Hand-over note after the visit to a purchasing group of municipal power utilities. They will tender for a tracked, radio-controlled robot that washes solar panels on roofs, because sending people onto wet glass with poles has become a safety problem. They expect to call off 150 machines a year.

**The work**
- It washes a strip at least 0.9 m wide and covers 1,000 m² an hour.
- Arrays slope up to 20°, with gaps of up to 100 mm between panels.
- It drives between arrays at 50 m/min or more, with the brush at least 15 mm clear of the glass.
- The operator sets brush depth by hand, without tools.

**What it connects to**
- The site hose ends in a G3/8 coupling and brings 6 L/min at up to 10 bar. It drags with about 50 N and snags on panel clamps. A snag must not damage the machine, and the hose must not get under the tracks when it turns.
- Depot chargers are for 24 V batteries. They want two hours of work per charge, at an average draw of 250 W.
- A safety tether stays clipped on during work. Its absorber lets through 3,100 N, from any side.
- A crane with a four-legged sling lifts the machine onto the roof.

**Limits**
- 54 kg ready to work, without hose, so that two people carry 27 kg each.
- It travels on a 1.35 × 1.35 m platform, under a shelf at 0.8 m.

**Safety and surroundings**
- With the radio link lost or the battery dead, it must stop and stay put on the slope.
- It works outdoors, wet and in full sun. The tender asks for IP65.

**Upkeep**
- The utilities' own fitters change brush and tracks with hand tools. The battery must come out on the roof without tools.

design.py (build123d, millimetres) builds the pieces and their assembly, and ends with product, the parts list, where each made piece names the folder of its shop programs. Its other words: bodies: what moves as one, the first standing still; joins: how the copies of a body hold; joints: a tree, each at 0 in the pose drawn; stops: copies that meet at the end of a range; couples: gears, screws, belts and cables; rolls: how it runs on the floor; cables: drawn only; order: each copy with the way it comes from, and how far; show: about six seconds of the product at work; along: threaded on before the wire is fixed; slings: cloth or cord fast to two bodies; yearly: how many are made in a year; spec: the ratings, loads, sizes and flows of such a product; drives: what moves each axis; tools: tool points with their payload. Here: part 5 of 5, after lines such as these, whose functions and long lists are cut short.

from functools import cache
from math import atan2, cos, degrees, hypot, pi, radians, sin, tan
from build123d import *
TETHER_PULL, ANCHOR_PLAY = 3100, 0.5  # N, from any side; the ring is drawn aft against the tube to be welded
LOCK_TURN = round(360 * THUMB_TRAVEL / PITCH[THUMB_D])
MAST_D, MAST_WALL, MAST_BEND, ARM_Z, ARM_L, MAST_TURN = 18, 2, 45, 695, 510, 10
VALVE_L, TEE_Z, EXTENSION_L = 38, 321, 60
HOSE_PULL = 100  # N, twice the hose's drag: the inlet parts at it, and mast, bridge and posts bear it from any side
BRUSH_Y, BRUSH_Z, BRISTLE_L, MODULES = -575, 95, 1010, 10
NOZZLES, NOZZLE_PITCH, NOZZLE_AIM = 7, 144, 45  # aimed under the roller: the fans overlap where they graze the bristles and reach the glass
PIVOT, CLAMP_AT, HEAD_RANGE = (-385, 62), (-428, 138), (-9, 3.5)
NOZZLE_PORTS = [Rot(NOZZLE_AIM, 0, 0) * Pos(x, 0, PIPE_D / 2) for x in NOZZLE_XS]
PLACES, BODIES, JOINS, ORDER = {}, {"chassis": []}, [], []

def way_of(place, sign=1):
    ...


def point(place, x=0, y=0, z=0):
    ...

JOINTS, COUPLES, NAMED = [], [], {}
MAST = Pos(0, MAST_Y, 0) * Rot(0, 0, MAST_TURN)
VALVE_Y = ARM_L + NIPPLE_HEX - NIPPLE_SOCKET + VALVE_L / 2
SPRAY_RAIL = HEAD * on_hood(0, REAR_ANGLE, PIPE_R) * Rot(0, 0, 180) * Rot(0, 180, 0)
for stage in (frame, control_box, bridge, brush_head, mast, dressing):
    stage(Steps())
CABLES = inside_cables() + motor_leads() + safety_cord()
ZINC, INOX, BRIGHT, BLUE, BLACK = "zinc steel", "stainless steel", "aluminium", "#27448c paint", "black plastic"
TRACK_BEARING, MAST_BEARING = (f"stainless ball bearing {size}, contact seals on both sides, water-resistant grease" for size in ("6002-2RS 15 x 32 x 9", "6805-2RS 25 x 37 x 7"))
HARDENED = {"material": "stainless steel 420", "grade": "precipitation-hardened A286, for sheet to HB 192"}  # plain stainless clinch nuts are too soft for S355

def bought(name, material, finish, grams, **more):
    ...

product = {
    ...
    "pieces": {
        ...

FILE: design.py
        "Hex bolt M6x45": {"bought": "ISO4017 M6x45", "finish": INOX},
        "Hex bolt M6x55": {"bought": "ISO4017 M6x55", "finish": INOX},
        "Hex bolt M8x12": {"bought": "ISO4017 M8x12", "finish": INOX},
        "Hex bolt M8x16": {"bought": "ISO4017 M8x16", "finish": INOX},
        "Hex bolt M8x30": {"bought": "ISO4017 M8x30", "finish": INOX},
        "Hex bolt M8x40": {"bought": "ISO4017 M8x40", "finish": INOX},
        "Lock nut M3": {"bought": "ISO10511 M3", "finish": INOX},
        "Lock nut M5": {"bought": "ISO7040 M5", "finish": INOX},
        "Lock nut M6": {"bought": "ISO7040 M6", "finish": INOX},
        "Lock nut M8": {"bought": "ISO7040 M8", "finish": INOX},
        "Clinch nut M5": {"bought": "CLINCH M5", "finish": INOX, **HARDENED},
        "Clinch nut M6": {"bought": "CLINCH M6", "finish": INOX, **HARDENED},
        "Countersunk screw": {"bought": "ISO10642 M6x16", "finish": INOX},
        "Board screw": {"bought": "ISO7045 M3x6", "finish": INOX},
        "Nut M8": {"bought": "ISO4032 M8", "finish": INOX},
        "Wing nut M5": {"bought": "DIN315 M5", "finish": INOX},
        "Knurled nut M5": {"bought": "DIN466 M5", "finish": INOX},
        "Dowel": {"bought": "ISO2338 5x10", "finish": INOX},
        "Washer M6": {"bought": "ISO7089 M6", "finish": INOX},
        "Insert": {"bought": "INSERT M5x6", "finish": "brass"},
        "Stud": {"bought": "STUD M5x15", "finish": INOX},
        "Stud M3": {"bought": "STUD M3x10", "finish": INOX},
        "Standoff": {"bought": "STANDOFF M3x10", "finish": INOX},
        "Bearing 6002 inner ring": bought(TRACK_BEARING, "stainless steel 420", INOX, 9),
        "Bearing 6002 outer ring": bought(TRACK_BEARING, "stainless steel 420", INOX, 22),
        "Bearing 6805 inner ring": bought(MAST_BEARING, "stainless steel 420", INOX, 8),
        "Bearing 6805 outer ring": bought(MAST_BEARING, "stainless steel 420", INOX, 14),
        "Cable gland": {"bought": "GLAND M16", "finish": BLACK},
    },
    "bodies": BODIES,
    "joins": JOINS,
    "joints": sorted(JOINTS, key=lambda joint: ["chassis", "mast", "head"].index(joint["on"])),
    "couples": COUPLES,
    "stops": [{"joint": "head height", "at": at, "between": ["Head arm-2", "Pivot pin-3"]} for at in HEAD_RANGE]
    + [{"joint": joint, "at": at, "between": pair} for joint, pair in (("valve", ["Valve lever-1", "Valve body-1"]), ("isolator", ["Isolator knob-1", "Isolator plate-1"])) for at in (0, 90)]
    + [{"joint": "mast lock", "at": LOCK_TURN, "between": ["Thumb screw-1", "Spindle-1"]}],
    "drives": [
        *[{"joint": f"{hand} track", "by": [NAMED[f"{hand} motor"]["case"], NAMED[f"{hand} motor"]["output"]], "rated": 15, "peak": 30, "speed": 750, "brake": True} for hand in ("right", "left")],
        {"joint": "brush", "by": [NAMED["right brush motor"]["case"], NAMED["right brush motor"]["output"]], "rated": 5, "peak": 16, "speed": 1500, "brake": False},  # the sum of two gearmotors, one at each end, 2.5 N m each
    ],
    "tools": [{"on": "Brush core-1", "at": [0, BRUSH_Y, 0], "payload_kg": 0}],
    "rolls": {"along": [0, -1, 0], "wheels": [[f"{hand} track", NAMED[hand]["sprocket"]] for hand in ("right", "left")]},  # the sprockets roll on the belts, and these on the floor
    "slings": [["Left tube-1", "chassis", "head"], ["Lead sleeve-1", "chassis", "head"]],  # hoses that bend as the head is set
    "cables": CABLES,
    "order": ORDER,
    "show": [
        {"move": {"isolator": 90, "head height": -2.9}, "seconds": 1},
        {"move": {"brush": 3000, "roll": 720, "mast swivel": 60}, "seconds": 2, "steady": True},
        {"move": {"brush": 0, "roll": 0, "mast swivel": -45}, "seconds": 2, "steady": True},
        {"move": {"valve": 90, "head height": HEAD_RANGE[1], "mast swivel": 0, "isolator": 0}, "seconds": 1},
    ],
    "spec": {
        "size": [1180, None, None], "grams": 54000, "volts": 24, "watts": 250, "ip": 65, "run_hours": 2,
        "loads": [
            {"on": "Inlet coupling-1", "newtons": HOSE_PULL, "way": way_of(MAST * Rot(-90, 0, 0))}, {"joint": "right track", "newton_metres": 30}, {"in": "Spray rail-1", "bar": 10},  # snagged hose, peak torque, water
            {"on": "Anchor lug-1", "newtons": TETHER_PULL, "way": [0, 1, 0]}, {"on": "Anchor lug-1", "newtons": TETHER_PULL, "way": [1, 0, 0]},  # the tether catches a fall of 0.5 m
            {"on": "Eye bolt-3", "newtons": 250, "way": [0, 1, 0]}, {"on": "Eye bolt-1", "newtons": 360, "way": [0, 0, 1]}],  # the four eyes take a hoisting sling, never the tether
        "mates": [["Valve body-1", "G3/8"]],
        "flows": [{"of": "water", "bar": 10, "in": point(MAST, 0, VALVE_Y + VALVE_L / 2 + 12, ARM_Z), "out": point(SPRAY_RAIL * NOZZLE_PORTS[NOZZLES // 2]), "open": {"valve": 0}, "shut": {"valve": 90}, "bore": 4}],
    },
}
